**Kick-off: VTOL fixed-wing survey drone**

A firm that rents out survey equipment wants a drone that takes off and lands vertically and maps on a fixed wing. Its customers work in quarries and forests with no runway, fly after a day's training, and bring units back knocked about.

**Needs**
- 100 aircraft a year.
- Payload up to 1.3 kg. 3 h in the air on one charge, at no more than 80 km/h so that pictures stay sharp.
- Span 2.4 m, to suit the firm's marked landing boxes. Mass 8 kg with the standard camera.
- It takes the firm's existing batteries: 22.2 V, 30 Ah, 207 × 90 × 66 mm, 2.7 kg. The standard camera is 62 × 62 × 84 mm and 0.33 kg, with a 1/4-20 thread.
- Take-off and landing in wind up to 10 m/s. Flight loads of 4 g. Touchdown at 1 m/s.
- −10 to 40 °C, and light rain.
- It travels in an estate car, so no piece may be longer than 1.3 m. One person readies it in 10 minutes, with nothing beyond a coin or a pen.
- No motor may run until someone has armed the aircraft by hand at its side.
- The firm's workshop must be able to change propellers, motors, control actuators and landing gear with hand tools.

**Money and means**
- Aim for a build cost of €6,000 without battery and camera, and at most €30,000 of tooling in all.
- We build airframes in small batches. We have no laminating room, and that tooling sum rules out steel moulds for the large pieces.

Come back with a layout, the load cases, and a plain list of what the design does not meet.

The designer's answer:

**What the brief asks of the structure**

1. **Load cases.** My mass estimate is 8.9 kg with the standard camera and 9.9 kg with 1.3 kg of payload. At 4 g each wing's lift, less its own weight, is about 107 N with the standard camera and 127 N at 9.9 kg, acting at mid-panel. The payload pulls with 1.3 × 9.81 × 4 = 51 N and the battery with 106 N. I take 250 N on one front foot for a touchdown at 1 m/s.

**Rising without a runway**

2. **Four fixed lift rotors and a separate pusher.** A tail-sitter would need fewer motors, but it shows its whole 0.42 m² wing to the wind. At 10 m/s that is about 30 N sideways on an 87 N aircraft. Tilting rotors would add pivots and drives that rental users can break. The price of fixed rotors is weight carried idle in cruise.

3. **Lift drives.** Each rotor gives 36 N on a 406 mm propeller. Together that is 144 N, 1.5 times the weight at 9.9 kg. The propeller's drag torque is 22 mm × 36 N = 0.79 N m. A 380 rpm/V motor gives 0.025 N m/A, so 0.90 N m at 36 A, inside its 50 A controller. No gearing is needed, and the shaft runs in two ball bearings.

4. **Leaning motors for yaw.** The booms roll 3.5° with the rotors outward, which takes 315 × sin 3.5° = 19 mm from the 22 mm of yaw leverage. Leaning the motors 6° away from the wing adds 400 × sin 6° = 42 mm, which makes 45 mm.

**A 2.4 m wing in an estate car**

5. **Two panels on a carbon cross tube.** A one-piece wing breaks the 1.3 m limit. Each panel slides onto a 16 × 12 mm joiner and an 8 mm rear one, mates one combined plug, and locks on a grooved pin. At the side plate the joiner sees 127 N × 572 mm = 73 N m, or 260 MPa on 275 mm³.

6. **Formed skins on printed frames.** Laminated skins are ruled out. The skins are ASA, 1.08 mm thick after forming, backed by nylon ribs and webs. A 12 × 9 mm carbon spar carries the bending. Alone, it sees 127 × 345 / 116 = 380 MPa where the root block's solid bridge ends. ASA outgrows carbon by about 2.6 mm over 30 K, so the spar is bonded at the root only and slides in bushes further out.

7. **Aluminium booms with folding arms.** Carbon tube of the same size would save about 70 g an aircraft. Aluminium is cheaper and takes slots and cross screws without splitting, so the cost aim decides. At the front bolts 36 N × 297 mm = 10.7 N m acts on the slotted 20 × 1 mm tube: 68 MPa on 157 mm³, against about 240 MPa yield. Each arm folds on a 3 mm pin, and an M28 × 1.5 sleeve locks it by hand.

8. **Ailerons.** At 80 km/h one needs about 300 Pa × 0.017 m² × 0.038 m × 0.3 = 0.06 N m. The servo gives 0.2 N m steadily, through equal 13 mm arms. The ruddervators are smaller and use the same servo.

**Battery, camera and wiring**

9. **Battery in the nose, camera in the belly.** The battery balances the tail drive and lifts out through a top hatch. The camera hangs on four rubber mounts near the centre of gravity, so changing it moves the balance little.

10. **One power board behind the hatch.** The battery's keyed plug goes straight into it and serves as the main isolator. Three outlets feed the wings and the pusher. A wing draws at most 2 × 36 = 72 A from a 90 A outlet, through a plug of 80 A. Supply pairs are twisted to spare the compass. A switch on the left side blocks every motor signal until it is pressed.

**Tail, pusher and ground clearance**

11. **V-tail with plug-in panels.** Two surfaces need two servos, where a conventional tail has three surfaces. Each panel carries a carbon tube and a pin, which push into the tail cone until a hook catches.

12. **A pusher that parks level.** Its 381 mm propeller turns 205 mm above the feet. On legs 49 mm shorter a vertical blade would reach 34 mm into the ground; on these it clears level ground by 49 − 34 = 15 mm. The 49 mm cost about 0.1 kg and, at a drag coefficient of 1, 300 Pa × 0.001 m² × 22 m/s / 0.65 = 10 W in cruise. Quarry and forest floors are rougher than 15 mm, so a magnet on the shaft and an angle sensor facing it let the controller hold the blades level before landing. The propeller takes an estimated 0.86 N m; the motor gives 0.91 N m at the controller's 40 A limit. A 6% margin on an estimate isn't proof, so the matched propeller's torque must be measured.

13. **Blade legs.** The front ones are 5 mm 7075 plate, 23 mm wide at the root. 250 N × cos 50.5° × 194 mm = 31 N m, on 96 mm³, gives 320 MPa. At 4 mm it would be about 500 MPa, which is 7075's yield. Their sockets' 9.2 mm walls and 9 mm beams see about 20 MPa; at 7.5 and 6 mm they would see 30. The front feet stand 151 mm ahead of the centre of gravity and the tail foot 674 mm behind it, so the tail leg takes 2 × 250 N × 151 / 674 = 112 N. If half of that drags it sideways, 56 N × 179 mm = 10 N m on the 48 mm³ of its 3 mm plate gives 210 MPa. One screw, reached from outside, holds each leg in its socket, as the workshop couldn't change a bonded one.

**Making 100 a year**

- Fuselage halves and wing skins: vacuum-formed ASA, trimmed by router. Hollow forming tools are meant to suit the tooling limit.
- Wing saddle, tail cone, wing frames, curved covers, control surfaces and tail panels: sintered PA12. Most have undercuts, bosses or roots that sheet can't follow, and they need no tools.
- Deck, side plates and cross frames: laser-cut birch plywood, located by tabs and slots for gluing.
- Legs, motor plates and flat covers: laser-cut aluminium.
- Fold knuckles, sleeves and latch pins: turned, with milling where needed.
- The belly cover's screw holes are slots 0.8 mm longer than wide, because sintered lengths scatter over the 290 mm between screw pairs.
- Bought: motors, controllers, propellers, servos, avionics, connectors and carbon tubes.

**Assembly and service**

1. Glue deck, side plates and frames; bond them under the wing saddle with the joiners.
2. Close both halves round saddle, nose cradle and tail cone, which already holds its leg; slide in the front legs and screw them fast.
3. Fit the power board through the hatch, then the pusher drive, then avionics and camera through the belly.
4. Build each wing round its root block and spar, close the skins, and bolt the boom underneath.
5. In the field: wings, tail panels, arms, battery, hatch.
6. Servos come out from below with their plugs on. A lift motor comes off with its plate after four screws; its leads' contacts are taken out of their plug in the wing and drawn back through the arm. A leg slides out after one screw.

**Check against the brief**

- Payload 1.3 kg: thrust is 1.5 times the weight; to be tested.
- 3 h: missed. 666 Wh / 230 W (an estimate) = 2.90 h of cruise alone. Two minutes of hover take about 39 Wh and leave 2.7 h. At 9.9 kg they take 39 × (9.9 / 8.9)^1.5 = 46 Wh, and a tenth of the charge must be left after landing, so cruise must come down to (0.9 × 666 − 46) Wh / 2.97 h = 186 W. That needs faired legs and a pusher propeller matched to cruise, no larger than now, both still to be worked out, and a flight to prove it. At −10 °C the battery gives less, so the cold figure must come from its data sheet.
- 80 km/h: needs a lift coefficient of 0.77 at 9.9 kg; to be tested.
- Span 2.4 m: met, at 2 × (85 + 1,115) = 2,400 mm.
- 8 kg: missed, at about 8.9 kg. Formed skins alone weigh about 0.4 kg a wing. Even without them it would still be over 8 kg, so I ask the buyer whether 8.9 kg, plus what the changes still to come add, will do.
- Battery and camera: met in size, with 215.6 mm for the battery's 207 and 87.5 mm for the camera's 84; each battery must be fitted with the matching keyed plug, which the firm has yet to be asked about.
- Wind of 10 m/s: to be tested.
- 4 g: main joiner and spar calculated, but the tubes' strength must still be had from their maker; the whole wing, the battery tray and the payload's mounts are to be load-tested.
- Touchdown at 1 m/s: front legs calculated; tail leg and sockets to be tested.
- Temperature and light rain: to be tested. Only the front hatch has a foam seal, and the ailerons' servo covers have open slots for the linkage. If water gets in, the covers need seals and the slots boots.
- Longest piece 1.3 m: met. The fuselage is 1,154 mm from probe to propeller shaft.
- 10 minutes: to be timed. The hatch screw takes a coin, and a pen frees the tail hooks.
- Arming by hand: met, as no motor gets a signal until the switch on the fuselage's left side is pressed.
- Workshop changes: met for propellers, motors, servos and landing gear, all held by screws and nuts. The legs' screwed joints are still to be tested at the landing load.
- Cost and tooling: not costed. Aluminium booms, plywood frames, formed shells and tool-free nylon serve them, but the sums against €6,000 and €30,000, and the hours for 100 a year, must be done before release.

Weak spots: a failed propeller park can still mean a blade strike on rough ground, as an upright blade clears level ground by just 15 mm; longer legs or a smaller matched propeller must be worked out against that. An arm's 7.9 N m needs at least 600 N of clamping to keep the fold from tipping open, and a hand-tight sleeve may give less; the sleeve still holds the arm, but this needs a test. The lock counts as missed until the sleeve has a larger grip, sized for 600 N by hand with some to spare, and a catch against unscrewing. The torque that 600 N takes, what a user's hand can give, and a catch that holds at whatever angle the sleeve comes tight have to be worked out. The stability margin at full payload is an estimated 5% of the mean chord, to be worked out again from the weighed aircraft; if it falls short, the tail must grow.

The model below doesn't have the sleeve's grip and catch, the faired legs or the matched pusher propeller yet, and I won't release it before they are all in.

design.py (build123d, millimetres) builds the pieces and their assembly, and ends with product, the parts list, where each made piece names the folder of its shop programs. Its other words: bodies: what moves as one, the first standing still; joins: how the copies of a body hold; joints: a tree, each at 0 in the pose drawn; stops: copies that meet at the end of a range; loops: pins that close a linkage; springs: their two ends; cables: drawn only; order: each copy with the way it comes from, and how far; show: about six seconds of the product at work; yearly: how many are made in a year; spec: the ratings, loads, sizes and flows of such a product; drives: what moves each axis; tools: tool points with their payload; balances: it walks, flies, swims or balances. Part 1 of 5:

FILE: design.py
"""VTOL survey drone. +x is the left wing, +y is aft, and the feet stand on z = 0."""

import math
from bisect import bisect
from functools import cache

from build123d import *


GLUE = 0.1  # bond line
PLAY = 0.3  # round covers, and between sintered faces that move
CLEAR_M3, CLEAR_M4, INSERT_M3, INSERT_M4 = 3.4, 4.5, 4, 5
CLEAR_TAPPING, PILOT_TAPPING = 2.4, 1.7  # for 2.2 mm tapping screws

HULL = (  # y, half width, belly, back, fullness above and below
    (-405, 0, 213, 213, 2.2, 2.2), (-400, 14, 199, 226, 2.2, 2.3), (-385, 30, 183, 241, 2.3, 2.5),
    (-355, 45, 171, 257, 2.4, 2.7), (-300, 60, 162, 275, 2.5, 2.8), (-220, 71, 154, 292, 2.5, 2.8),
    (-140, 76, 148, 300, 2.5, 2.8), (-70, 77, 146, 301, 2.5, 2.8), (0, 76, 147, 299, 2.5, 2.8),
    (120, 70, 152, 289, 2.5, 2.8), (250, 59, 157, 275, 2.5, 2.8), (400, 46, 162, 259, 2.5, 2.8),
    (550, 36, 168, 243, 2.6, 2.8), (678, 28, 177, 232, 2.7, 2.7), (714, 26, 179, 231, 2.3, 2.3))
SCOOP = ((604, 0, 176, 176, 2.2, 2.2), (612, 9, 170, 182, 2.4, 2.4), (635, 16, 167, 187, 3, 3), (665, 17, 166, 189, 3, 3), (680, 15, 169, 189, 3, 3))
SCOOP_MOUTH, DUCT_W, BAFFLE_Y, BAFFLE_Z = 628, 19, 648, 173.5  # cooling air enters here, washes the controller's fins and leaves through the motor
POWDER_D = 4.4  # holes that let the powder out of sintered hollows
SHELL, WALL, RIM_WALL = 1.2, 1, 3.2  # the formed halves, sintered skins, and the frames round openings
SKIN_GLUE = 0.18  # bond line on the free side of formed sheet
LINING = SHELL + SKIN_GLUE  # what is bonded into the fuselage begins this deep
SEAM_GAP = 0.08  # formed halves end this far from their parting
STRIP_W, STRIP_T, STRIP_GLUE = 20, 1, 0.22  # lap strips behind the halves' seam, where the sheet is thickest
BORDER_W, SHELL_BORDER, SKIN_BORDER = 3, 1, 0.9  # formed sheet varies in thickness; along its routed edges it is drawn at its thinnest
COWL_SEAM = 678
TAIL_SEAM = 404  # formed sheet can't follow the tail's roots
SPIGOT, RIM, LIP = 10, 6, 7  # lap of a seam; a frame's width outside and inside an opening's edge
HATCH = ((-369, 339), (-369, 289), (-324, 234), (-170, 258), (-135, 266), (-95, 275), (-77.3, 287), (-77.3, 339))  # side view
SADDLE = ((-77, 339), (-77, 252), (218, 252), (218, 339))  # nor can it follow the wing's roots
BELLY = ((-32, 119), (272, 119), (272, 175), (-32, 164))  # belly cover
ROUTED_R = 5.2  # corners of these three
GASKET_T, GASKET_SQUEEZE, HATCH_RIM_WALL = 2, 0.6, 3.6
HATCH_SCREW_Y, HATCH_SCREW_D, HATCH_SCREW_H = -90, 20, 3
HATCH_SCREW_L, STUD_NECK, COIN_SLOT = 8, 1.5, (2, 1.5)
HATCH_LATCH_Y, SLIDER_L, SLIDER_W, BOLT_TRAVEL = -304, 30, 13, 4
BOLT_W, BOLT_H, BOLT_TOP, BOLT_TIP, BOLT_TAIL, BOLT_SPRING_L = 8, 5, -8, -38, 8, 12
BELLY_SCREWS = ((22, -25), (-22, -25), (18, 265), (-18, 265))
BELLY_SLOT = 0.8  # their holes and seats are this much longer than wide, as sintered lengths scatter; the opening locates the cover lengthwise
ANTENNA_Y, ANTENNA_D, ANTENNA_H = (36, 428), 28, 58
SWITCH_Y, SWITCH_Z, SWITCH_D = -35, 236, 8
PITOT_TIP, PITOT_L, PITOT_Z, PITOT_D = -409, 93, 167, 9

LEG_Y, LEG_FOOT_X, LEG_ANGLE, LEG_T = -157, 173, 50.5, 5
LEG_L, LEG_TAPER, LEG_ROOT_W, LEG_FOOT_W = 225, 198, 23, 12
LEG_HOLE, TAIL_LEG_HOLE = (12, 4), (10, 3)  # tapped for the screw that holds each leg: distance from its upper end, and thread
LEG_SCREW_WAY, TAIL_SCREW_WAY = 7.6, 6.4  # the screws' heads pass here from outside
SOCKET_WALL, LEG_BEAM_T = 9.2, 9  # round each front leg, and of the two beams between them: 20 MPa in a landing at 1 m/s
TAIL_LEG_Y, TAIL_LEG_RAKE, TAIL_LEG_T = 668, 25, 3  # its foot and thickness
TAIL_LEG_L, TAIL_LEG_TAPER, TAIL_LEG_ROOT_W, TAIL_LEG_FOOT_W = 210, 182, 32, 16
LEG_FRAME_Y, LEG_FRAME_T, LEG_FRAME_Z = (566, 579, 595), 4, 190  # a frame at each end of its socket keeps the raked leg from folding aft, and one between stiffens it sideways; the leads pass above

PLY, FRAME_T = 2, 3
BATTERY_Y, BATTERY_L, BATTERY_W, BATTERY_H = -216, 207, 90, 66  # right forward, where it balances the aircraft 6 ahead of the rotors' centre
BATTERY_EDGE, BATTERY_TRAVEL, STOP_T, STOP_H = 3, 8, 2.4, (26, 12)  # it slides aft between two stops to be lifted out
TRAY_Z, STRAP_Y, STRAP_W, STRAP_T = 181, (-262, -194), 20, 1.5
CRADLE_T, KEEL_X, KEEL_T = 1.6, 22, 2.2
FRONT_FRAME_Y, REAR_FRAME_Y = -51, 138
DECK_Z, DECK_HALF, DECK_END, SIDE_LOW = 240, 37, 268, 213
DECK_TABS, TAB_L, LAP_Z = (-25, 105, 235), 20, 271
FRAME_TAB_Z, FRAME_TAB_L = (225, 263), 14  # tabs of the side plates in the front frame
BOARD_T, BOARD_W, BOARD_INSET, BOARD_CORNER = 1.6, 68, 5, 3
POWER_Z, POWER_W, POWER_L, STANDOFF_H, STANDOFF_FLATS = 239, 96, 88, 8, 5.5  # the power board stands before the front frame, behind the hatch
POWER_SCREWS = ((24, 39), (38.5, -33))  # x, y on each side
CARRIER_Y, CARRIER_L, MODULE_FEET = 202, 112, 7
MODULES = {"Autopilot": (0, -20, 38, 38, 20), "RTK receiver": (-13, 22, 22, 36, 8), "Radio modem": (13, 22, 22, 36, 8)}  # x, y, sizes
DAMPER_D, DAMPER_H, DAMPER_X, DAMPER_Y = 10, 10, 26, 41
CAMERA_Y, CAMERA_W, CAMERA_H, LENS_D, LENS_L = 38, 62, 52, 46, 32
GUARD_D, GUARD_Z, GLASS_D, GLASS_T = 56, 136, 50, 2
INLET_Y, INLET_BASE, INLET_SHROUD, INLET_WALL, INLET_TAIL = 33, 6, 14, 1.4, 4.2  # the battery's socket, on the front of the power board
BATTERY_PLUG_W, BATTERY_PLUG_H, BATTERY_PLUG_L, BATTERY_PITCH, BATTERY_PIN = 32, 15, 30, 17, (8, 12)
OUTLETS = {"left": (22, -20), "pusher": (0, -20), "right": (-22, -20)}  # x, y on its back, toward the belly cover
OUTLET_W, OUTLET_H, OUTLET_L, OUTLET_PITCH, OUTLET_PIN, OUTLET_TAIL = 21, 10, 16, 11, (4.5, 9), 2.8
SOLDER_PLAY, RISER_Y = 0.2, -14  # of solder tails in the board; where the outlets' leads rise through the deck

# Wing, in its own frame: x along the span from the root, y aft from the root's leading edge
ROOT_X, ROOT_Y, ROOT_Z = 85, -64, 275
DIHEDRAL, INCIDENCE, SWEEP = 1.25, 2, -2.8
ROOT_CHORD, TIP_CHORD, PANEL = 224, 128, 1050
THICK, CAMBER, EDGE = 0.13, 0.03, 0.7  # section; half thickness of the trailing edge
SKIN = 1.08  # formed from 1.2 sheet
WING_TIP = ((1050, -51.4, 76.6), (1070, -51, 75), (1086, -45, 74), (1099, -32, 74), (1109, -8, 74), (1113.5, 16, 74), (1115, 30, 74))  # x, leading and trailing edge
TIP_DROOP = 5
LENS_FROM, LENS_TO, LENS_CORNER, LAMP_Y = 1072, -17, 16, -38
WING_STUB = (  # x, leading and trailing edge, chord of equal thickness, swell of the fillet below
    (-70, -12, 280, 236, 28), (-45, -12, 280, 236, 28), (-28, -11, 264, 233, 22), (-20, -7, 244, 230, 13),
    (-13, -3, 232, 227, 5), (-6, -0.5, 226, 225, 1), (0, 0, 224, 224, 0))
STUB_WALL, STUB_END = 1.4, 2.5
JOINER_Y, JOINER_Z, JOINER_D, JOINER_BORE, JOINER_L, SLEEVE_D = 3, 281, 16, 12, 526, 18
REAR_JOINER_Y, REAR_JOINER_Z, REAR_JOINER_D, REAR_JOINER_L = 88, 275.5, 8, 266
SPAR_D, SPAR_BORE, SPAR_ROOT, SPAR_END = 12, 9, (50, 0.2), (1030, 0.3)  # x and share of the chord
SPAR_PLAY, BUSH_L = 0.25, 6  # the spar is bonded at the root only; further out it slides in bushes, as the skins grow 2.6 more in 30 K
ROOT_BLOCK_L, BRIDGE_END, BRIDGE_T, BRIDGE_COLLAR = 52, 180, 10, 24  # a solid bridge passes the wing's bending from the spar to the joiner's sleeve
JOINER_RIB, BLOCK_RIB, OUTER_RIB, RIB_T = 5, 3, 5, 2  # ribs at the bridge's ends, under the boom, outboard where one web bears them, and elsewhere
ROOT_RIB, ROOT_WEBS = 114, (14, 48, 90, 132)  # x of the root block's middle rib and y of its webs
MIDDLE_RIBS, MIDDLE_WEBS = (445, 559, 618, 704), (0.15, 0.4, 0.65)  # x, and shares of the chord
OUTER_RIBS, OUTER_WEBS = (815, 920, 1026), (0.4,)
WEB_T, WEB_FLANGE, WEB_POST, WEB_PITCH, LEAD_WAY = 2, 4, 5, 28, (0.43, 0.61)  # slots in the webs; window in the ribs
NOSE_STRIP, PEG_D, PEG_SHARE = 5, 3, 0.655  # backs the skins' seam; a peg clocks each frame on the one before
TIP_SPIGOT, TIP_SCREW_Y = 10, (-24, 20)  # two screws from below hold the tip
PLUG_Y, PLUG_Z, PLUG_W, PLUG_H, PLUG_L = 42, 280, 34, 10, 12
LATCH_X, LATCH_Y, LATCH_Z, LATCH_TILT = 109, -25, 292, 4
LATCH_L, LATCH_W, LATCH_T, LATCH_SCREW, LATCH_SINK, BUTTON_L, BUTTON_W = 46, 20, 3, 17, 6.8, 16, 10
PIN_D, PIN_GROOVE, PIN_Z, LATCH_TRAVEL = 5, 3, -10.6, 1.8
CATCH_W, CATCH_T, CATCH_LOW, LATCH_FLOOR = 14, 2, -14, -21
CATCH_PLAY = 0.5  # on each side of the catch in the pin's groove
CATCH_TAB, CATCH_STEM = 6, 3.6  # widths of the tab in the button and of the stem in the spring
SPRING_WIRE = 0.5
LATCH_SPRING = (5.5, CATCH_LOW - LATCH_FLOOR, 9.5, 4)  # outside diameter, fitted and free length, active coils
BOLT_SPRING = (4.6, BOLT_SPRING_L, 14.5, 9)
COMPASS_X, COMPASS_Y, COMPASS_L, COMPASS_W = 149, 146, 34, 14
BAY_X, BAY_Y, BAY_L, BAY_W, BAY_PITCH = 235, 90, 96, 72, 30  # pocket of the lift controllers
ESC_L, ESC_W, ESC_H, ESC_SINK = 52, 24, 9, (40, 18, 3)  # the finned sink stands out below, through the cover
ESC_PLUG_W, ESC_PLUG_H, ESC_PLUG_L, ESC_PLUG_Z, ESC_PITCH = 17, 7, 10, 5.5, 5.5  # supply and signal at one end, the phases at the other
COVER_T, COVER_SEAT = 1, 1.6
AILERON_FROM, AILERON_L, HINGE_SHARE, AILERON_HORN, AILERON_THROW = 565, 450, 0.75, 115, 20
WIRE_D, WIRE_HOLE, FLAP_WALL, CHEEK, SHROUD = 2, 2.2, 0.8, 3, 4.6  # hinge wire; the skins end SHROUD ahead of it
FLAP_GAP, FLAP_GROWTH = 0.4, 0.008  # end play at the lug that locates a surface; further off it grows by the sintering's 0.3% and 50 K of heat
REAR_SPAR_BACK, LUG_TAB = 8, 4  # the web stands this far ahead of the hinge wire; the lugs' tabs in it
NEST = Rot(0, 0, 45) * Rot(90, 0, 0)  # the ailerons stand on edge across the printer's room
SERVO_L, SERVO_T, SERVO_AXIS, SERVO_FACE, SERVO_LUG, SERVO_LEAD_Y = 30, 10, 6, -5, 3.5, 18
SERVO_PLUG_W, SERVO_PLUG_H, SERVO_PLUG_L, KEEPER = 8, 2.8, 7, 4  # on pins in the servo's side; a keeper behind it stops it shaking off
ROD_L, HORN_L, HORN_X, HORN_T, BALL_X, BALL_D = 52, 13, -2.5, 2, 1.5, 4.8
SERVO_COVER = (-18, -42, 58, 54)  # middle and sizes, about the aileron's horn

BOOM_X, BOOM_Z, ROTOR_Y, CANT = 400, 262.5, 315, 3.5
# Yaw in hover, per newton of thrust: a propeller's drag torque gives 22 mm, and the outward cant takes 315 x sin 3.5 = 19 of them away.
# So the front motors lean forward in their pods and the rear ones aft, which adds 400 x sin 6 = 42 in the drag torque's sense: 45 in all.
ROTOR_LEAN, MOTOR_RISE = 6, 1.5
FOLD_Y = (-96, 176)  # under the lock sleeves
FOLD_PARKED = (-55, 90)  # turned so far, the front and rear propellers fold clear of the wing
TUBE_D, TUBE_WALL = 20, 1
FAIRING = ((-76, 14, 0), (-58, 14, 6), (-35, 14, 13), (-18, 14, 14), (70, 13, 14), (92, 12.5, 7), (112, 12, 0), (156, 11.6, 0))  # y, radius, flare
BOOM_BOLT_X, BOOM_BOLT_Y, BOOM_BOLT_Z, BOOM_INSERT_Z = 15.5, (-18, 70), 5, 15
LEAD_SLOT_Y, LEAD_SLOT_L, LEAD_SLOT_W = (-16, 66), 44, 10
COLLAR_D, COLLAR_L, COLLAR_LAP, COLLAR_EDGE = 32, 28, 18, 1
KNUCKLE_D, KNUCKLE_BORE, PILOT_L, FLANGE_L, NECK_D, STEM_D = 25.9, 12, 8.5, 4, 20.4, 17.9
THREAD_D, THREAD_PITCH, THREAD_L, RELIEF_D, RELIEF_L = 28, 1.5, 11.5, 28.4, 3  # on the base: the sleeve's lip draws the head's flange down on it
COLLAR_TRAVEL = 19.5  # unscrewed and slid back, the sleeve frees the fold
RING_BORE, RING_CORD, RING_GROOVE_W = 18, 1.5, 2  # an O-ring drags in the sleeve's lip, so that it can't shake loose
BASE_STEM, HEAD_STEM, BASE_SCREW_Z = 24, 42, -33
FOLD_PIN_D, FOLD_PIN_L, FOLD_PIN_X, FOLD_PIN_Z, LUG_W, LUG_R = 3, 14, 9.5, -4.5, 6, 3
ARM_SCREW_Z = (46, COLLAR_L - COLLAR_LAP + COLLAR_TRAVEL + 5.5 / 2)  # the second one's head stops the sleeve
POD = ((-30, 0, 1, 1, 3, 3), (-27, 13, -8, 10, 3.5, 3.2), (-18, 24, -11.5, 14, 4.5, 3.6), (0, 29.5, -12.5, 15, 5, 4), (14, 27, -12.5, 15, 4.5, 3.6),
       (28, 20, -12.4, 14, 3, 2.7), (42, 14.5, -12, 12.5, 2.2, 2.2), (62, 11.3, -11.3, 11.3, 2, 2))
POD_WELL_D, POD_SOCKET, POD_SCREW_Y = 52, 30, 46
PLATE_D, PLATE_T, PLATE_TOP, PLATE_SCREWS_D = 44, 3, -3, 35
MOTOR_BOLTS_D, PROP_BOLTS = 25, 12
LIFT_MOTOR = (50, 27, 42, 14)  # bell diameter, height, stator diameter and stack
LIFT_HUB_D, LIFT_HUB_H, PROP_PLATE_T, LIFT_PARKED, TIP_RISE = 22, 4.5, 1.5, -6, 3
LIFT_BLADE = ((8, 15, 4, 0, 0), (24, 18, 3.6, 12, 1), (45, 30, 3, 21, 6), (62, 37, 2.8, 19, 9), (100, 30, 2.3, 13, 7), (150, 21, 1.7, 9, 4), (190, 13, 1.2, 7, 2), (203, 8, 0.9, 6, 2))  # radius, chord, thickness, pitch angle, offset aft

# Tail, in its own frame: x along the panel from the pusher's axis, y as the aircraft's
TAIL_Z, TAIL_ANGLE, TAIL_ROOT, TAIL_THICK = 203, 36, 56, 0.1
TAIL = ((56, 490, 673), (160, 510, 673), (246, 531, 673), (316, 560, 674), (353, 588, 675), (375, 619, 676), (384, 652, 677))  # x, leading and trailing edge
TAIL_STUB = ((14, 484, 675), (36, 486, 674), (56, 490, 673))
RUDDER_FROM, RUDDER_L, RUDDER_Y, RUDDER_HORN, RUDDER_THROW = 67, 269, 638, 78, 25
WIRE_GRIP = 6  # an aileron's wire lies loose, shut in by the wing's tip; a tail panel's is bonded in its root and stands out this far
WIRE_ROOM = 2.5  # beyond that wire's free end, as the panel shrinks more in the cold
AILERON_WIRE_FROM, AILERON_WIRE_L, RUDDER_WIRE_L = -4.5, 492, WIRE_GRIP + RUDDER_FROM - TAIL_ROOT + RUDDER_L + 5
TAIL_JOINER_Y, TAIL_JOINER_D, TAIL_JOINER_FROM, TAIL_JOINER_L, JOINER_SPARE = 545, 8, 16, 200, 1.5  # it stops in the panel and ends short of the socket's floor
TAIL_PIN_Y, TAIL_PIN_D, TAIL_PLUG_Y, HOOK_Y = 616, 4, 568, 592
HOOK_L, HOOK_W, HOOK_T, HOOK_BARB, HOOK_Z = 19, 10, 1.4, 1.5, -4.5
LEDGE_L, HOOK_PLAY = 13, 0.6  # the barb drops this far behind the ledge
HOOK_SLOT = 3.8  # high enough for the hook to lift its barb over the ledge
TAIL_RIBS = (98, 170, 214, 270, 325)
TAIL_COVER = (-17, -61, 56, 52)  # middle and sizes, about the ruddervator's horn
TAIL_SEAT = -6  # the servo cover's seat lies this far below the panel's middle
BLISTER = ((-76, 0, -7, -7, 2.4, 2.4), (-72, 6, -12, -2, 2.6, 2.8), (-60, 10, -18, 4, 3, 4), (-40, 10, -18.5, 4, 3, 4), (-12, 9.5, -18.5, 4, 3, 4))

# Pusher
PUSHER_Z, PUSHER_PARKED = 205, 7
PUSHER_MOTOR = (43, 44, 35, 20)
FIREWALL_T, FIREWALL_BOLTS_D, END_RING, END_OPENING = 3, 49.4, 8, 38
PUSHER_HUB_D, PUSHER_HUB_H, PUSHER_SHAFT = 20, 10, 6
PUSHER_BLADE = ((7, 12, 8, 0, 0), (22, 16, 6, 32, 0), (50, 29, 4.6, 30, 0), (85, 34, 3.6, 22, 0), (130, 30, 2.6, 15, 0), (172, 20, 1.6, 11, 0), (190, 9, 1, 10, 0))
MAGNET_D, MAGNET_T, SHAFT_END = 6, 2.5, -0.6  # on the front end of the motor's shaft
SENSOR_PITCH, SENSOR_W, SENSOR_FEET, SENSOR_CHIP = 28, 10, 2.1, (5, 5, 1)  # the board that reads it across 1 mm tells the controller where the blades stand
PUSHER_ESC_Y, PUSHER_ESC_Z, COWL_SCREW_Y = 640, 180, 683
COWL_LUG_X = PUSHER_MOTOR[0] / 2 + 0.7  # the cowl's lugs stay outside the motor's bell

# Bought units
MOTOR_BASE_T, MOTOR_SEAT_T, MOTOR_SHAFT, BEARING_D, BEARING_W = 4, 5, 5, 13, 4  # two 695 bearings in each motor
STUD_L, EYE_D, EYE_REACH, LINK_ROD_L = 6.6, 7.5, 14, 40  # ball links
CONTACT_D, CONTACT_L, CONTACT_PITCH = 4, 7, 22  # power contacts of the wing plugs
TAIL_PLUG_W, TAIL_PLUG_H, TAIL_PLUG_L = 10, 4, 9
SMA_D, SMA_L, SMA_TAIL, PAD_T = 6.35, 8, 10, 5.5  # 1/4-36 bulkhead socket, through the antenna's pad
SWITCH_L, BARB_X, BARB_L = 12, 1.8, 9
AIRSPEED_Y, AIRSPEED_L, AIRSPEED_H, AERIAL_X, AERIAL_L = -226, 24, 8, -29.5, 70
PH_H, XH_H = 6, 7  # JST sockets on the boards: XH for the supply's loom, PH for the others
POWER_SOCKET = (0, -39)  # on the back
CARRIER_SOCKETS = {  # x, y
    "power": (0, -50), "left": (-29, -30), "right": (29, -30), "switch": (-29, -8), "camera": (29, -8), "airspeed": (-29, 6), "tail": (0, 50)}

FOOT = (Align.CENTER, Align.CENTER, Align.MIN)
HUNG = (Align.CENTER, Align.CENTER, Align.MAX)
UPRIGHT = Plane.YZ.location  # stands a side view up
ALONG_X, ALONG_Y, OVER = Rot(0, 90, 0), Rot(-90, 0, 0), Rot(180, 0, 0)  # turn +z to +x, +y, -z


# ---------------------------------------------------------------- curves and outer bodies

def blend(xs, ys, x):
    """The value at x on a smooth curve through the points that never overshoots them."""
    rates = [(b - a) / (v - u) for a, b, u, v in zip(ys, ys[1:], xs, xs[1:])]
    slopes = [rates[0], *(2 * p * q / (p + q) if p * q > 0 else 0 for p, q in zip(rates, rates[1:])), rates[-1]]
    k = min(max(bisect(xs, x) - 1, 0), len(rates) - 1)
    h = xs[k + 1] - xs[k]
    t = (x - xs[k]) / h
    return (1 + 2 * t) * (1 - t) ** 2 * ys[k] + t * (1 - t) ** 2 * h * slopes[k] + t * t * (3 - 2 * t) * ys[k + 1] + t * t * (t - 1) * h * slopes[k + 1]


def row_at(rows, x):
    xs, *columns = zip(*rows)
    return [blend(xs, column, x) for column in columns]


@cache
def station(rows, y, wall=0):
    """Half width, belly, back and fullness of a round-nosed body at y, wall inside its surface."""
    rooted = [(math.sqrt(row[0] - rows[0][0]), *row[1:]) for row in rows]
    outer = lambda at: row_at(rooted, math.sqrt(max(at - rows[0][0], 0)))
    ball = [(outer(y + wall * math.sin(k / 10)), wall * math.cos(k / 10)) for k in range(-15, 16)] if wall else [(outer(y), 0)]
    return min(r[0] - d for r, d in ball), max(r[1] + d for r, d in ball), min(r[2] - d for r, d in ball), *outer(y)[3:]


def oval(rows, y, wall=0):
    """Points x, z round a body's section, from the keel."""
    half, low, high, above, below = station(rows, y, wall)
    for k in range(32):
        c, s = math.sin(k * math.pi / 16), -math.cos(k * math.pi / 16)
        n = above if s > 0 else below
        r = (abs(c) ** n + abs(s) ** n) ** (-1 / n)
        yield half * r * c, (low + high) / 2 + (high - low) / 2 * r * s


def ring(points):
    points = [Vector(p) for p in points]
    return Wire([Edge.make_spline(points, periodic=True, parameters=list(range(len(points) + 1)))])


def hull_stations(rows, wall=0):
    """Where a body's sections stand: close together at its nose."""
    nose, end = rows[0][0] + wall + 0.2, rows[-1][0] + wall
    count, even = (36, 0.02) if end - nose > 500 else (16, 0.12)
    return [nose + (end - nose) * (even * k / count + (1 - even) * (k / count) ** 2) for k in range(count + 1)]


@cache
def streamline(rows, wall=0):
    """A round-nosed body along y; with wall, the room inside it, which runs past its open end."""
    return Solid.make_loft([ring((x, y, z) for x, z in oval(rows, y, wall)) for y in hull_stations(rows, wall)])


def hull(wall=0):
    return streamline(HULL, wall)


def hull_z(x, y, side, wall=0):
    """Height of the back (side 1) or the belly (-1) at x, y."""
    half, low, high, above, below = station(HULL, y, wall)
    n = above if side > 0 else below
    return (low + high) / 2 + side * (high - low) / 2 * (1 - abs(x / half) ** n) ** (1 / n)


def hull_x(y, z):
    """Half the fuselage's width at y, z; nought beyond its outline."""
    half, low, high, above, below = station(HULL, y)
    up = (2 * z - low - high) / (high - low)
    n = above if up > 0 else below
    return half * max(1 - abs(up) ** n, 0) ** (1 / n)


def slab(x=(-2000, 2000), y=(-2000, 2000), z=(-2000, 2000)):
    return Solid.make_box(x[1] - x[0], y[1] - y[0], z[1] - z[0], Plane((x[0], y[0], z[0])))


def rounded(length, width, radius):
    face = Face.make_rect(length, width)
    return face.fillet_2d(radius, face.vertices())


def ordinate(share, side, depth, thick=THICK, camber=CAMBER, swell=0):
    """Height of the upper (side 1) or lower (-1) surface of a NACA four-digit section at a share of its chord."""
    half = 5 * thick * (0.2969 * math.sqrt(share) - 0.126 * share - 0.3516 * share ** 2 + 0.2843 * share ** 3 - 0.1036 * share ** 4)
    fillet_below = 2.6 * swell * math.sqrt(share) * (1 - share) * (side < 0)
    return depth * (4 * camber * share * (1 - share) + side * half) + side * EDGE * share - fillet_below


def surface(lead, trail, depth, side, wall=0, last=1, count=16, **section):
    """Points y, z of one surface, from the leading edge to the last share of the chord, wall inside it."""
    at = lambda share: Vector(lead + (trail - lead) * share, ordinate(share, side, depth, **section))
    points = [(lead + wall, 0)]
    for k in range(1, count + 1):
        share = last * (1 - math.cos(k * math.pi / 2 / count))
        way = (at(share * 1.001) - at(share * 0.999)).normalized()
        points.append((at(share).X + side * wall * way.Y, at(share).Y - side * wall * way.X))
    return points


def foil(x, lead, trail, depth, wall=0, last=1, **section):
    """The closed section of a wing or tail at x."""
    upper, lower = (surface(lead, trail, depth, side, wall, last, **section) for side in (1, -1))
    points = [Vector(x, y, z) for y, z in upper[::-1] + lower[1:]]
    return Wire([Edge.make_spline(points, parameters=list(range(len(points)))), Edge.make_line(points[-1], points[0])])


def wing_edges(x):
    """Leading edge, trailing edge and chord of the wing at x."""
    lead, chord = x * math.tan(math.radians(SWEEP)), ROOT_CHORD + (TIP_CHORD - ROOT_CHORD) * x / PANEL
    return lead, lead + chord, chord


def wing_point(x, share, side=0):
    """A point on the upper (side 1) or lower (-1) surface, or midway between them (0)."""
    lead, _, chord = wing_edges(x)
    return Vector(x, lead + share * chord, (ordinate(share, 1, chord) * (1 + side) + ordinate(share, -1, chord) * (1 - side)) / 2)


def wing_at(x, y, side=0):
    lead, _, chord = wing_edges(x)
    return wing_point(x, (y - lead) / chord, side)


@cache
def wing_half(side, wall=0, past=3, ends=(-20, PANEL + 20)):
    """All that lies inside one surface of the wing, down to past beyond the chord's plane."""
    wires = []
    for x in ends:
        points = [Vector(x, y, z) for y, z in surface(*wing_edges(x), side, wall)]
        corners = [points[-1], Vector(x, points[-1].Y + 0.05 * past, -side * past), Vector(x, points[0].Y - 0.05 * past, -side * past), points[0]]
        wires.append(Wire([Edge.make_spline(points, parameters=list(range(len(points)))), *(Edge.make_line(a, b) for a, b in zip(corners, corners[1:]))]))
    return Solid.make_loft(wires, ruled=True)


@cache
def wing_core():
    """The room between the skins, less the bond line."""
    return Solid.make_loft([foil(x, *wing_edges(x), SKIN + SKIN_GLUE, 0.86) for x in (-20, PANEL + 20)], ruled=True)


def graded(start, end, count):
    """Stations from start to end that close up toward the end."""
    return [end - (end - start) * (0.15 * k / count + 0.85 * (k / count) ** 2) for k in range(count, -1, -1)]


def droop(x):
    return -TIP_DROOP * (max(x - PANEL, 0) / (WING_TIP[-1][0] - PANEL)) ** 2


@cache
def panel(rows, wall=0, last=1, ends=None, thick=THICK, camber=CAMBER):
    """A tip or tail surface through rows of x, leading and trailing edge."""
    edges = [(x, *row_at(rows, x)) for x in graded(*(ends or (rows[0][0], rows[-1][0])), 12)]
    return Solid.make_loft([foil(x, lead, trail, trail - lead, wall, last, thick=thick, camber=camber).moved(Pos(0, 0, droop(x))) for x, lead, trail in edges])


def tail_body(rows, wall=0, last=1, ends=None):
    return panel(rows, wall, last, ends, TAIL_THICK, 0)


def tail_half(x, y):
    """Half the tail's thickness at x, y."""
    lead, trail = row_at(TAIL, x)
    return ordinate((y - lead) / (trail - lead), 1, trail - lead, TAIL_THICK, 0)


@cache
def wing_stubs(wall=0):
    """The fairings from which the wings spring; with wall, the rooms inside them."""
    rows = [(x, *row_at(WING_STUB, x)) for x in graded(WING_STUB[0][0] - wall, -STUB_END * bool(wall), 10)]
    left = Solid.make_loft([foil(x, lead, trail, depth, wall, 0.88 if wall else 1, swell=swell) for x, lead, trail, depth, swell in rows]).moved(WING)
    return left, left.mirror(Plane.YZ)


@cache
def tail_stubs(wall=0):
    left = tail_body(TAIL_STUB, wall, 0.9 if wall else 1, (TAIL_STUB[0][0] + 2, TAIL_ROOT - STUB_END * bool(wall))).moved(TAIL_AT)
    return left, left.mirror(Plane.YZ)


@cache
def side_view(outline, grow):
    """An outline of y, z that runs anticlockwise, grown, as a flat face. Its sharper corners are rounded."""
    face = Face(Wire.make_polygon(outline).offset_2d(grow, Kind.INTERSECTION))
    edges_at = lambda corner: [edge.tangent_at(0) for edge in face.edges() if edge.distance_to(corner) < 0.001]
    return face.fillet_2d(max(ROUTED_R + grow, 1), [corner for corner in face.vertices() if abs(Vector.dot(*edges_at(corner))) < 0.96])


def room(outline, grow=0):
    """All that lies inside a side view's outline, grown."""
    return Solid.extrude(side_view(outline, grow).moved(Pos(-100, 0, 0) * UPRIGHT), (200, 0, 0))


# ---------------------------------------------------------------- frames of reference

def other(place, across="x"):
    """The place on the right side for a piece at place on the left. The piece is symmetric across, or mirrored in, that axis of its own."""
    plane = Plane(place)
    flip = lambda v, sign=1: Vector(-v.X, v.Y, v.Z) * sign
    return Plane(flip(plane.origin), flip(plane.x_dir, -1 if across == "x" else 1), flip(plane.z_dir, -1 if across == "z" else 1)).location


def both(*places, across="x"):
    return [*places, *(other(place, across) for place in places)]


def circle_of(diameter, count, start=0):
    return [Rot(0, 0, start + 360 * k / count) * Pos(diameter / 2, 0) for k in range(count)]


def corners_of(width, length):
    return [Pos(x * width / 2, y * length / 2) for y in (-1, 1) for x in (1, -1)]


def under_wing(x, y, turn=0):
    """A frame on the wing's lower surface, with z into the wing."""
    up = (wing_at(x + 20, y, -1) - wing_at(x - 20, y, -1)).cross(wing_at(x, y + 20, -1) - wing_at(x, y - 20, -1)).normalized()
    return Plane(wing_at(x, y, -1), Vector(0, 1, 0).cross(up), up).location * Rot(0, 0, turn)


def on_hull(y, z):
    """A frame on the fuselage's left side, with z outward."""
    at = lambda v, w: Vector(hull_x(v, w), v, w)
    return Plane(at(y, z), z_dir=(at(y + 1, z) - at(y - 1, z)).cross(at(y, z + 1) - at(y, z - 1))).location


WING = Pos(ROOT_X, ROOT_Y, ROOT_Z) * Rot(0, -DIHEDRAL, 0) * Rot(-INCIDENCE, 0, 0)
IN_WING = WING.inverse()
TAIL_AT = Pos(0, 0, TAIL_Z) * Rot(0, -TAIL_ANGLE, 0)
BOOM = Pos(BOOM_X, 0, BOOM_Z)
ROLLED = BOOM * Rot(0, CANT, 0)
FOLDS = [ROLLED * Pos(0, FOLD_Y[0], 0) * Rot(90, 0, 0), ROLLED * Pos(0, FOLD_Y[1], 0) * Rot(-90, 0, 0)]  # z along the arm, x outboard
PODS = [ROLLED * Pos(0, -ROTOR_Y, 0), ROLLED * Pos(0, ROTOR_Y, 0) * Rot(0, 0, 180)]  # y toward the fold
MOTOR_SEAT = Pos(0, 0, MOTOR_RISE) * Rot(ROTOR_LEAN, 0, 0)  # in the pod, leaning away from the fold
ARM_REACH = [ROTOR_Y - abs(y) for y in FOLD_Y]
ARM_FROM = COLLAR_L - COLLAR_LAP + 1
CHAMFER = 0.5
THREAD_END = -PILOT_L - THREAD_L
BASE_END = THREAD_END - BASE_STEM
BASE_OUTLINE = (  # radius, z from the fold's face
    (KNUCKLE_D / 2 - CHAMFER, 0), (KNUCKLE_D / 2, -CHAMFER), (KNUCKLE_D / 2, -PILOT_L), (THREAD_D / 2, -PILOT_L - 1), (THREAD_D / 2, THREAD_END),
    (STEM_D / 2, THREAD_END), (STEM_D / 2, BASE_END + CHAMFER), (STEM_D / 2 - CHAMFER, BASE_END))
BASE_CORNER, BASE_RAMP = -FOLD_PIN_Z - 0.1, 1.5  # radius that the head's face rolls round, and its lead-in
PIN_PRESS, PIN_PLAY = 0.02, 0.05  # of the fold's pin, in the base and in the head
SLOT_W, SLOT_DEPTH = LUG_W + 0.1, LUG_R - FOLD_PIN_Z + 0.03
HEAD_END = ARM_FROM + HEAD_STEM
HEAD_OUTLINE = (
    (KNUCKLE_D / 2, FOLD_PIN_Z - LUG_R), (KNUCKLE_D / 2, FLANGE_L - CHAMFER), (KNUCKLE_D / 2 - CHAMFER, FLANGE_L), (NECK_D / 2, FLANGE_L), (NECK_D / 2, ARM_FROM - CHAMFER),
    (NECK_D / 2 - CHAMFER, ARM_FROM), (STEM_D / 2, ARM_FROM), (STEM_D / 2, HEAD_END - CHAMFER), (STEM_D / 2 - CHAMFER, HEAD_END))
RING_Z = (FLANGE_L + COLLAR_L - COLLAR_LAP) / 2
COLLAR_BORE, LIP_BORE = KNUCKLE_D + 0.1, NECK_D + 0.1
BOOM_ENDS = (FOLD_Y[0] - THREAD_END, FOLD_Y[1] + THREAD_END)
BOOM_BOLTS = [Pos(side * BOOM_BOLT_X, y, BOOM_BOLT_Z) for y in BOOM_BOLT_Y for side in (1, -1)]
BOOM_RIBS = [round((IN_WING * BOOM * Pos(side * (BOOM_BOLT_X + 4), BOOM_BOLT_Y[0], 0)).position.X + 0.5) for side in (-1, 1)]  # beside the bolts' bosses
POD_SCREW = Pos(0, POD_SCREW_Y, -11.2) * OVER
PLATE_SCREWS = circle_of(PLATE_SCREWS_D, 4, 45)
PLATE_UNDER, POD_FLOOR = PLATE_TOP - PLATE_T, -9.6
BASE_SCREWS = [Pos(0, y + way * BASE_SCREW_Z, -11) * OVER for y, way in zip(FOLD_Y, (-1, 1))]

LATCH = Pos(LATCH_X, LATCH_Y, LATCH_Z) * Rot(LATCH_TILT, 0, 0)
LATCH_SCREWS = [Pos(side * LATCH_SCREW, 0, 0) for side in (1, -1)]
PIN_REACH = LATCH_X - ROOT_X + PLAY
LATCH_PIN = LATCH * Pos(-PIN_REACH, 0, PIN_Z) * ALONG_X  # at its shoulder, on a spot face of the stub
PIN_COLLAR, PIN_FLATS, PIN_THREAD, PIN_NOSE = (8, 3.5), 7, 7, 8  # the collar stands free for a spanner
GROOVE_FROM, GROOVE_TO = (PIN_REACH + side * (CATCH_T / 2 + CATCH_PLAY) for side in (-1, 1))
PIN_OUTLINE = (  # radius, z from the shoulder; an M4 stud below it
    (0, -PIN_THREAD), (1.5, -PIN_THREAD), (2, 0.5 - PIN_THREAD), (2, -STUD_NECK), (1.5, -STUD_NECK), (1.5, 0), (PIN_COLLAR[0] / 2, 0), (PIN_COLLAR[0] / 2, PIN_COLLAR[1]),
    (PIN_D / 2, PIN_COLLAR[1]), (PIN_D / 2, GROOVE_FROM), (PIN_GROOVE / 2, GROOVE_FROM), (PIN_GROOVE / 2, GROOVE_TO),
    (PIN_D / 2, GROOVE_TO), (PIN_D / 2, PIN_REACH + 3), (1, PIN_REACH + PIN_NOSE), (0, PIN_REACH + PIN_NOSE))
PLUG = Pos(ROOT_X - 0.2, PLUG_Y, PLUG_Z)
JOINER = Pos(0, JOINER_Y, JOINER_Z) * ALONG_X
REAR_JOINER = Pos(0, REAR_JOINER_Y, REAR_JOINER_Z) * ALONG_X
SLEEVE_FROM, SLEEVE_TO = ROOT_X + 0.3, JOINER_L / 2 + 0.2
SPAR_WAY = wing_point(*SPAR_END) - wing_point(*SPAR_ROOT)
SPAR = Plane(wing_point(*SPAR_ROOT), z_dir=SPAR_WAY).location

HINGE_WAY = (wing_point(PANEL, HINGE_SHARE) - wing_point(0, HINGE_SHARE)).normalized()
HINGE = Plane(wing_point(AILERON_FROM, HINGE_SHARE), HINGE_WAY, HINGE_WAY.cross(Vector(0, 1, 0))).location  # x along the aileron's wire
HINGE_SKEW = math.degrees(math.atan2(HINGE_WAY.Y, HINGE_WAY.X))
AILERON_LUGS, AILERON_CHEEKS = (AILERON_L / 3, 2 * AILERON_L / 3), (-CHEEK / 2, AILERON_L + CHEEK / 2)
REAR_SPAR = HINGE * Pos(0, -REAR_SPAR_BACK - PLY / 2, 0) * Rot(90, 0, 0)
AILERON_LINK = HINGE * Pos(AILERON_HORN, 0, 0)
RUDDER = Pos(RUDDER_FROM, RUDDER_Y, 0)
RUDDER_LINK = RUDDER * Pos(RUDDER_HORN, 0, 0)
WING_SERVO, TAIL_SERVO = AILERON_LINK * Pos(0, -ROD_L, 0), RUDDER_LINK * Pos(0, -ROD_L, 0) * OVER
SERVO_LUGS = [Pos(SERVO_FACE - SERVO_L / 2, SERVO_L - SERVO_AXIS + SERVO_LUG), Pos(SERVO_FACE - SERVO_L - SERVO_LUG, SERVO_L / 2 - SERVO_AXIS)]
SERVO_PLUG = Pos(SERVO_FACE - SERVO_L, SERVO_LEAD_Y, 0) * ALONG_X
PLUG_KEEPER = SERVO_PLUG * Pos(0, SERVO_PLUG_W / 2, -SERVO_PLUG_L - PLAY - KEEPER / 2)
SERVO_HATCH = under_wing(*tuple((AILERON_LINK * Pos(*SERVO_COVER[:2])).position)[:2], HINGE_SKEW)
SERVO_HATCH_SCREWS = corners_of(SERVO_COVER[2] - 7, SERVO_COVER[3] - 7)
TAIL_HATCH = RUDDER_LINK * Pos(*TAIL_COVER[:2])
TAIL_HATCH_SCREWS = [Pos(x, y, TAIL_SEAT - 1) * OVER for x, y in ((-23.5, 21.5), (-23.5, -21.5), (5, -21.5))]
BAY = under_wing(BAY_X, BAY_Y)
BAY_SCREWS = corners_of(BAY_L - 8, BAY_W - 8)
TIP_SCREWS = [under_wing(PANEL - TIP_SPIGOT / 2, y) * OVER for y in TIP_SCREW_Y]
COMPASS = Pos(wing_at(COMPASS_X, COMPASS_Y, 1))
LAMP = Pos(wing_at(LENS_FROM, LAMP_Y)) * Pos(0, 0, droop(LENS_FROM) - 0.3) * ALONG_X

HATCH_SCREW = Pos(0, HATCH_SCREW_Y, hull_z(0, HATCH_SCREW_Y, 1) - HATCH_SCREW_H + 0.5)
NOSE_SLOPE = math.degrees(math.atan2(hull_z(0, HATCH_LATCH_Y + 5, 1) - hull_z(0, HATCH_LATCH_Y - 5, 1), 10))
HATCH_LATCH = Pos(0, HATCH_LATCH_Y, hull_z(0, HATCH_LATCH_Y, 1)) * Rot(NOSE_SLOPE, 0, 0)
BELLY_SCREWS_AT = [Pos(x, y, hull_z(x, y, -1) + 2.2) * OVER for x, y in BELLY_SCREWS]
ANTENNAS = [Pos(0, y, hull_z(0, y - ANTENNA_D / 2, 1) + 0.3) for y in ANTENNA_Y]
SWITCH = on_hull(SWITCH_Y, SWITCH_Z) * Pos(0, 0, 0.1)
PITOT = Pos(0, PITOT_TIP, PITOT_Z) * ALONG_Y
LEG = Pos(LEG_FOOT_X, LEG_Y, LEG_T / 2 * math.cos(math.radians(LEG_ANGLE))) * Rot(0, LEG_ANGLE - 180, 0)  # x up the blade
LEG_SLOT = LEG * Pos(LEG_TAPER + 2, 0, 0) * UPRIGHT  # where it passes the shell, z up the blade
LEG_SLOT_L, LEG_SLOT_W, PITOT_HOLE = LEG_ROOT_W + 3, LEG_T + 0.6, PITOT_D + 2 * GLUE
TAIL_LEG = Pos(0, TAIL_LEG_Y, TAIL_LEG_FOOT_W / 2) * Rot(TAIL_LEG_RAKE, 0, 0) * Rot(0, -90, 0) * Pos(-TAIL_LEG_FOOT_W / 2, 0, 0)
LEG_SCREW = LEG * Pos(LEG_L - LEG_HOLE[0], 0, LEG_T / 2 + 5)  # under the head, with z outward
TAIL_LEG_SCREW = TAIL_LEG * Pos(TAIL_LEG_L - TAIL_LEG_HOLE[0], 0, TAIL_LEG_T / 2 + 3)
PUSHER = Pos(0, COWL_SEAM + FIREWALL_T, PUSHER_Z) * ALONG_Y
ANGLE_SENSOR = PUSHER * Pos(0, 0, -FIREWALL_T) * Rot(0, 0, 45) * OVER
SENSOR_SCREWS = circle_of(SENSOR_PITCH, 2)
COWL_SCREW = on_hull(COWL_SCREW_Y, PUSHER_Z)

BATTERY_BAY = (BATTERY_Y - BATTERY_L / 2 - PLAY, BATTERY_Y + BATTERY_L / 2 + BATTERY_TRAVEL + PLAY)
DECK_TOP, DECK_UNDER = DECK_Z + PLY / 2, DECK_Z - PLY / 2
DECK_FROM = FRONT_FRAME_Y + FRAME_T / 2
SIDE_X = DECK_HALF + PLY / 2
POWER = Pos(0, FRONT_FRAME_Y - FRAME_T / 2 - STANDOFF_H, POWER_Z) * Rot(90, 0, 0)  # its parts face the battery
CARRIER = Pos(0, CARRIER_Y, DECK_UNDER - DAMPER_H) * Rot(0, 180, 0)  # its parts face the belly cover
POWER_HOLES = [Pos(side * x, y) for x, y in POWER_SCREWS for side in (1, -1)]
CARRIER_HOLES = corners_of(BOARD_W - 2 * BOARD_INSET, CARRIER_L - 2 * BOARD_INSET)
PAYLOAD_HOLES = corners_of(2 * DAMPER_X, 2 * DAMPER_Y)
PAYLOAD = Pos(0, CAMERA_Y, DECK_UNDER - DAMPER_H - 1)
DAMPERS = [Pos(0, y, DECK_UNDER) * hole for y, holes in ((CAMERA_Y, PAYLOAD_HOLES), (CARRIER_Y, CARRIER_HOLES)) for hole in holes]


def module_feet(name):
    """Two diagonal feet of a module, about its middle."""
    return corners_of(MODULES[name][2] - 6, MODULES[name][3] - 6)[::3]


def opposite(left):
    with BuildPart() as right:
        add(left.mirror(Plane.YZ))
    return right.part


# ---------------------------------------------------------------- fuselage

def antenna_pad(place):
    with BuildPart() as pad:
        with Locations(place):
            Cylinder(ANTENNA_D / 2, PAD_T - 1.5, align=HUNG)
            with Locations((0, 0, 1.5 - PAD_T)):
                Cone(6, ANTENNA_D / 2, 1.5, align=HUNG)
    return pad.part


def shell_openings(grow=0):
    """Seen from the side: one opening for the hatch and the saddle, and one for the belly cover."""
    y, z = HATCH[-2]
    with BuildSketch() as openings:
        add([side_view(HATCH, PLAY + grow), side_view(SADDLE, SKIN_GLUE + grow), side_view(BELLY, PLAY + grow)])
        with Locations((y, z + PLAY - grow)):
            Rectangle(4 * ROUTED_R, HATCH[-1][1] - z - 2, align=(Align.CENTER, Align.MIN))
    return openings.sketch


def leg_slot(grow=0):
    return rounded(LEG_SLOT_L + 2 * grow, LEG_SLOT_W + 2 * grow, 1.6 + grow)


def shell_cuts(grow=0):
    """What is routed and drilled out of the left half."""
    with BuildPart() as cuts:
        extrude(shell_openings(grow).moved(UPRIGHT), amount=100, both=True)
        extrude(leg_slot(grow).moved(LEG_SLOT), amount=8, both=True)
        with Locations(PITOT):
            Cylinder(PITOT_HOLE / 2 + grow, PITOT_L + PITOT_HOLE / 10 + grow, align=FOOT)
    return cuts.part


@cache
def half_shell():
    with BuildPart() as shell:
        add(hull())
        add([hull(SHELL), shell_cuts()], mode=Mode.SUBTRACT)
        add(hull(SHELL_BORDER) & shell_cuts(BORDER_W), mode=Mode.SUBTRACT)
        add(slab((SEAM_GAP, 100), (-500, TAIL_SEAM - SKIN_GLUE)), mode=Mode.INTERSECT)
        with Locations(LEG_SCREW):
            Cylinder(LEG_SCREW_WAY / 2 + PLAY, 40, align=FOOT, mode=Mode.SUBTRACT)
    return shell.part


def make_left_shell():
    with BuildPart() as shell:
        add(half_shell())
        with Locations(SWITCH):
            Cylinder(SWITCH_D / 2, 12, mode=Mode.SUBTRACT)
    return shell.part


def make_right_shell():
    return opposite(half_shell())


def make_hatch_frame():
    with BuildPart() as frame:
        add(hull(LINING) & room(HATCH, RIM))
        add([hull(HATCH_RIM_WALL), room(HATCH, -LIP)], mode=Mode.SUBTRACT)
        with BuildPart():
            with Locations(HATCH_LATCH * Pos(0, BOLT_TIP - 1, BOLT_TOP + GLUE)):
                Box(18, 8, 3.6, align=FOOT)  # keeper of the hatch's bolt
            with Locations(HATCH_SCREW * Pos(0, 0, -1.5)):  # lug of the hatch's screw
                Cylinder(6, 8, align=HUNG)
                with Locations((0, 9, 0)):
                    Box(12, 18, 3.5, align=HUNG)
                with Locations((0, 16, -1)):
                    Box(12, 4, 3, align=FOOT)
        add(room(HATCH, PLAY) - hull(WALL + GASKET_T - GASKET_SQUEEZE), mode=Mode.SUBTRACT)  # seat of the gasket
        with Locations(HATCH_SCREW * Pos(0, 0, -1.5)):
            Cylinder(HATCH_SCREW_D / 2 + 2, 6, align=FOOT, mode=Mode.SUBTRACT)
            Cylinder(INSERT_M4 / 2, 9, align=HUNG, mode=Mode.SUBTRACT)
    return frame.part


def seam_strip(y, z):
    """The lap strip behind the halves' seam, within y and z."""
    with BuildPart() as strip:
        add(hull(SHELL + STRIP_GLUE) & slab((-STRIP_W / 2, STRIP_W / 2), y, z))
        add(hull(LINING + STRIP_T), mode=Mode.SUBTRACT)
    return strip.part


def make_keel_strip():
    return seam_strip((BELLY[1][0] + RIM + PLAY, TAIL_SEAM - SPIGOT - PLAY), (0, TAIL_Z))

def make_back_strip():
    return seam_strip((SADDLE[2][0] + LIP + PLAY, TAIL_SEAM - SPIGOT - PLAY), (TAIL_Z, 300))


def make_nose_cradle():
    front, rear = BATTERY_BAY
    probe_end, socket_w = PITOT_TIP + PITOT_L, LEG_ROOT_W + 2 * SOCKET_WALL
    with BuildPart() as cradle:
        for y in (-290, -118):  # ribs under the battery tray
            add(slab(y=(y, y + CRADLE_T), z=(0, TRAY_Z)))
        for side in (1, -1):  # beams from leg to leg
            add(slab(y=sorted(LEG_Y + side * (socket_w / 2 - inset) for inset in (0, LEG_BEAM_T)), z=(0, TRAY_Z)))
        for y, height in zip((front - STOP_T, rear), STOP_H):  # the battery's stops
            add(slab(y=(y, y + STOP_T), z=(0, TRAY_Z + height)))
        add(slab((-KEEL_X, KEEL_X), (AIRSPEED_Y - AIRSPEED_L / 2, AIRSPEED_Y + AIRSPEED_L / 2), (TRAY_Z - AIRSPEED_H - CRADLE_T, TRAY_Z - AIRSPEED_H)))  # shelf of the airspeed sensor
        for side in (1, -1):  # two keels, notched for the straps
            add(slab(sorted((side * KEEL_X, side * (KEEL_X + KEEL_T))), (front, rear), (0, TRAY_Z)))
        with Locations(*[(0, y, TRAY_Z) for y in STRAP_Y]):
            Box(BATTERY_W, STRAP_W + 2, 2 * STRAP_T + 1, mode=Mode.SUBTRACT)
        with Locations(*both(LEG * Pos(LEG_L - 19, 0, 0))):
            Box(42, socket_w, LEG_T + 2 * SOCKET_WALL)  # sockets of the legs
        with Locations(*both(LEG_SCREW * Pos(0, 0, -2))):
            Cylinder(LEG_SCREW_WAY / 2 + 1.6, 30, align=FOOT)  # guides of their screws
        add(slab(y=(front + 1, rear - 1), z=(TRAY_Z, 249)), mode=Mode.SUBTRACT)
        add(slab((-PITOT_D / 2 - 3, PITOT_D / 2 + 3), (probe_end - 22, probe_end + 4), (0, PITOT_Z + PITOT_D / 2 + 3)))  # seat of the probe
        add(slab((-STRIP_W / 2, STRIP_W / 2), (HULL[0][0], FRONT_FRAME_Y - FRAME_T / 2 - PLAY), (0, LAP_Z)) - hull(LINING + STRIP_T) - room(HATCH, RIM + PLAY))  # lap strip of nose and keel
        add(hull(LINING), mode=Mode.INTERSECT)
        with BuildPart(mode=Mode.SUBTRACT):
            with Locations(*both(LEG * Pos(LEG_L - 30, 0, 0))):
                Box(60, LEG_ROOT_W + 2 * GLUE, LEG_T + 2 * GLUE)
            with Locations(*both(LEG_SCREW)):
                Cylinder(CLEAR_M4 / 2, 6, align=HUNG)
                Cylinder(LEG_SCREW_WAY / 2, 40, align=FOOT)
            with Locations(PITOT):
                Cylinder(PITOT_HOLE / 2, PITOT_L, align=FOOT)
                Cylinder(3.7, PITOT_L + 8, align=FOOT)
            with Locations(Pos(0, -290, 171) * ALONG_Y):
                Cylinder(6.5, 6)  # way of the hoses
            with Locations(Pos(0, -135, 167) * ALONG_Y):
                Cylinder(6, 90)  # way of the airspeed lead
    return cradle.part


def make_belly_frame():
    with BuildPart() as frame:
        add(hull(LINING) & room(BELLY, RIM))
        add([hull(RIM_WALL), room(BELLY, -LIP)], mode=Mode.SUBTRACT)
        add(slab((-14, 14), z=(0, 179)) - hull(LINING + PLAY), mode=Mode.SUBTRACT)  # room for the bead of the keel's seam
        seats = [screw * Pos(0, 0, -1.5) for screw in BELLY_SCREWS_AT]
        with BuildSketch(*[seat * Pos(0, 0, 1.3) for seat in seats]):
            SlotCenterToCenter(BELLY_SLOT, 11.6, rotation=90)  # bosses of the inserts
        extrude(amount=-7.3)
        with BuildSketch(*seats):
            SlotCenterToCenter(BELLY_SLOT, 9.6, rotation=90)  # recesses for the cover's bosses
        extrude(amount=6, mode=Mode.SUBTRACT)
        with Locations(*seats):
            Cylinder(INSERT_M3 / 2, 7, align=HUNG, mode=Mode.SUBTRACT)
    return frame.part


def make_wing_saddle():
    joiners = ((JOINER, JOINER_D), (REAR_JOINER, REAR_JOINER_D))
    frames = [slab(y=(y - FRAME_T / 2 - PLAY, y + FRAME_T / 2 + PLAY)) for y in (FRONT_FRAME_Y, REAR_FRAME_Y)]
    with BuildPart() as saddle:
        add([hull() & room(SADDLE), *wing_stubs()])
        add(hull(LINING) & room(SADDLE, LIP))  # the lip that the halves are bonded to
        add(hull(RIM_WALL), mode=Mode.SUBTRACT)
        add([stub & slab(y=(FRONT_FRAME_Y + 4, TAIL_SEAM)) for stub in wing_stubs(STUB_WALL)], mode=Mode.SUBTRACT)
        for clear in (room(SADDLE, -3), room(HATCH, RIM + PLAY), *frames):
            add(hull(SHELL) & clear, mode=Mode.SUBTRACT)
        with BuildPart():
            add(antenna_pad(ANTENNAS[0]))
            with Locations(*both(LATCH_PIN * Pos(0, 0, -0.5))):
                Cylinder(5.5, 7.5, align=HUNG)
            with Locations(*both(PLUG * Pos(-5.5, 0, 0))):
                Box(9, PLUG_W + 4, PLUG_H + 4)
            for place, d in joiners:
                with Locations(*both(place * Pos(0, 0, ROOT_X - 5))):
                    Cylinder(d / 2 + 2, 7)
        with BuildPart(mode=Mode.SUBTRACT):
            with Locations(ANTENNAS[0]):
                Cylinder(3.25, 12)  # SMA bulkhead socket
            with Locations(*both(LATCH_PIN)):
                Cylinder(4.2, 5, align=FOOT)
                Cylinder(INSERT_M4 / 2, 9, align=HUNG)
            with Locations(*both(PLUG * Pos(-5.5, 0, 0))):
                Box(20, PLUG_W + 2 * GLUE, PLUG_H + 2 * GLUE)
            for place, d in joiners:
                with Locations(place):
                    Cylinder(d / 2 + GLUE, 2 * ROOT_X + 10)
    return saddle.part


def tail_root(y):
    """Frames on both tail roots at y, with z out along the panel and x toward its underside."""
    return both(TAIL_AT * Pos(TAIL_ROOT, y, 0) * ALONG_X, across="y")
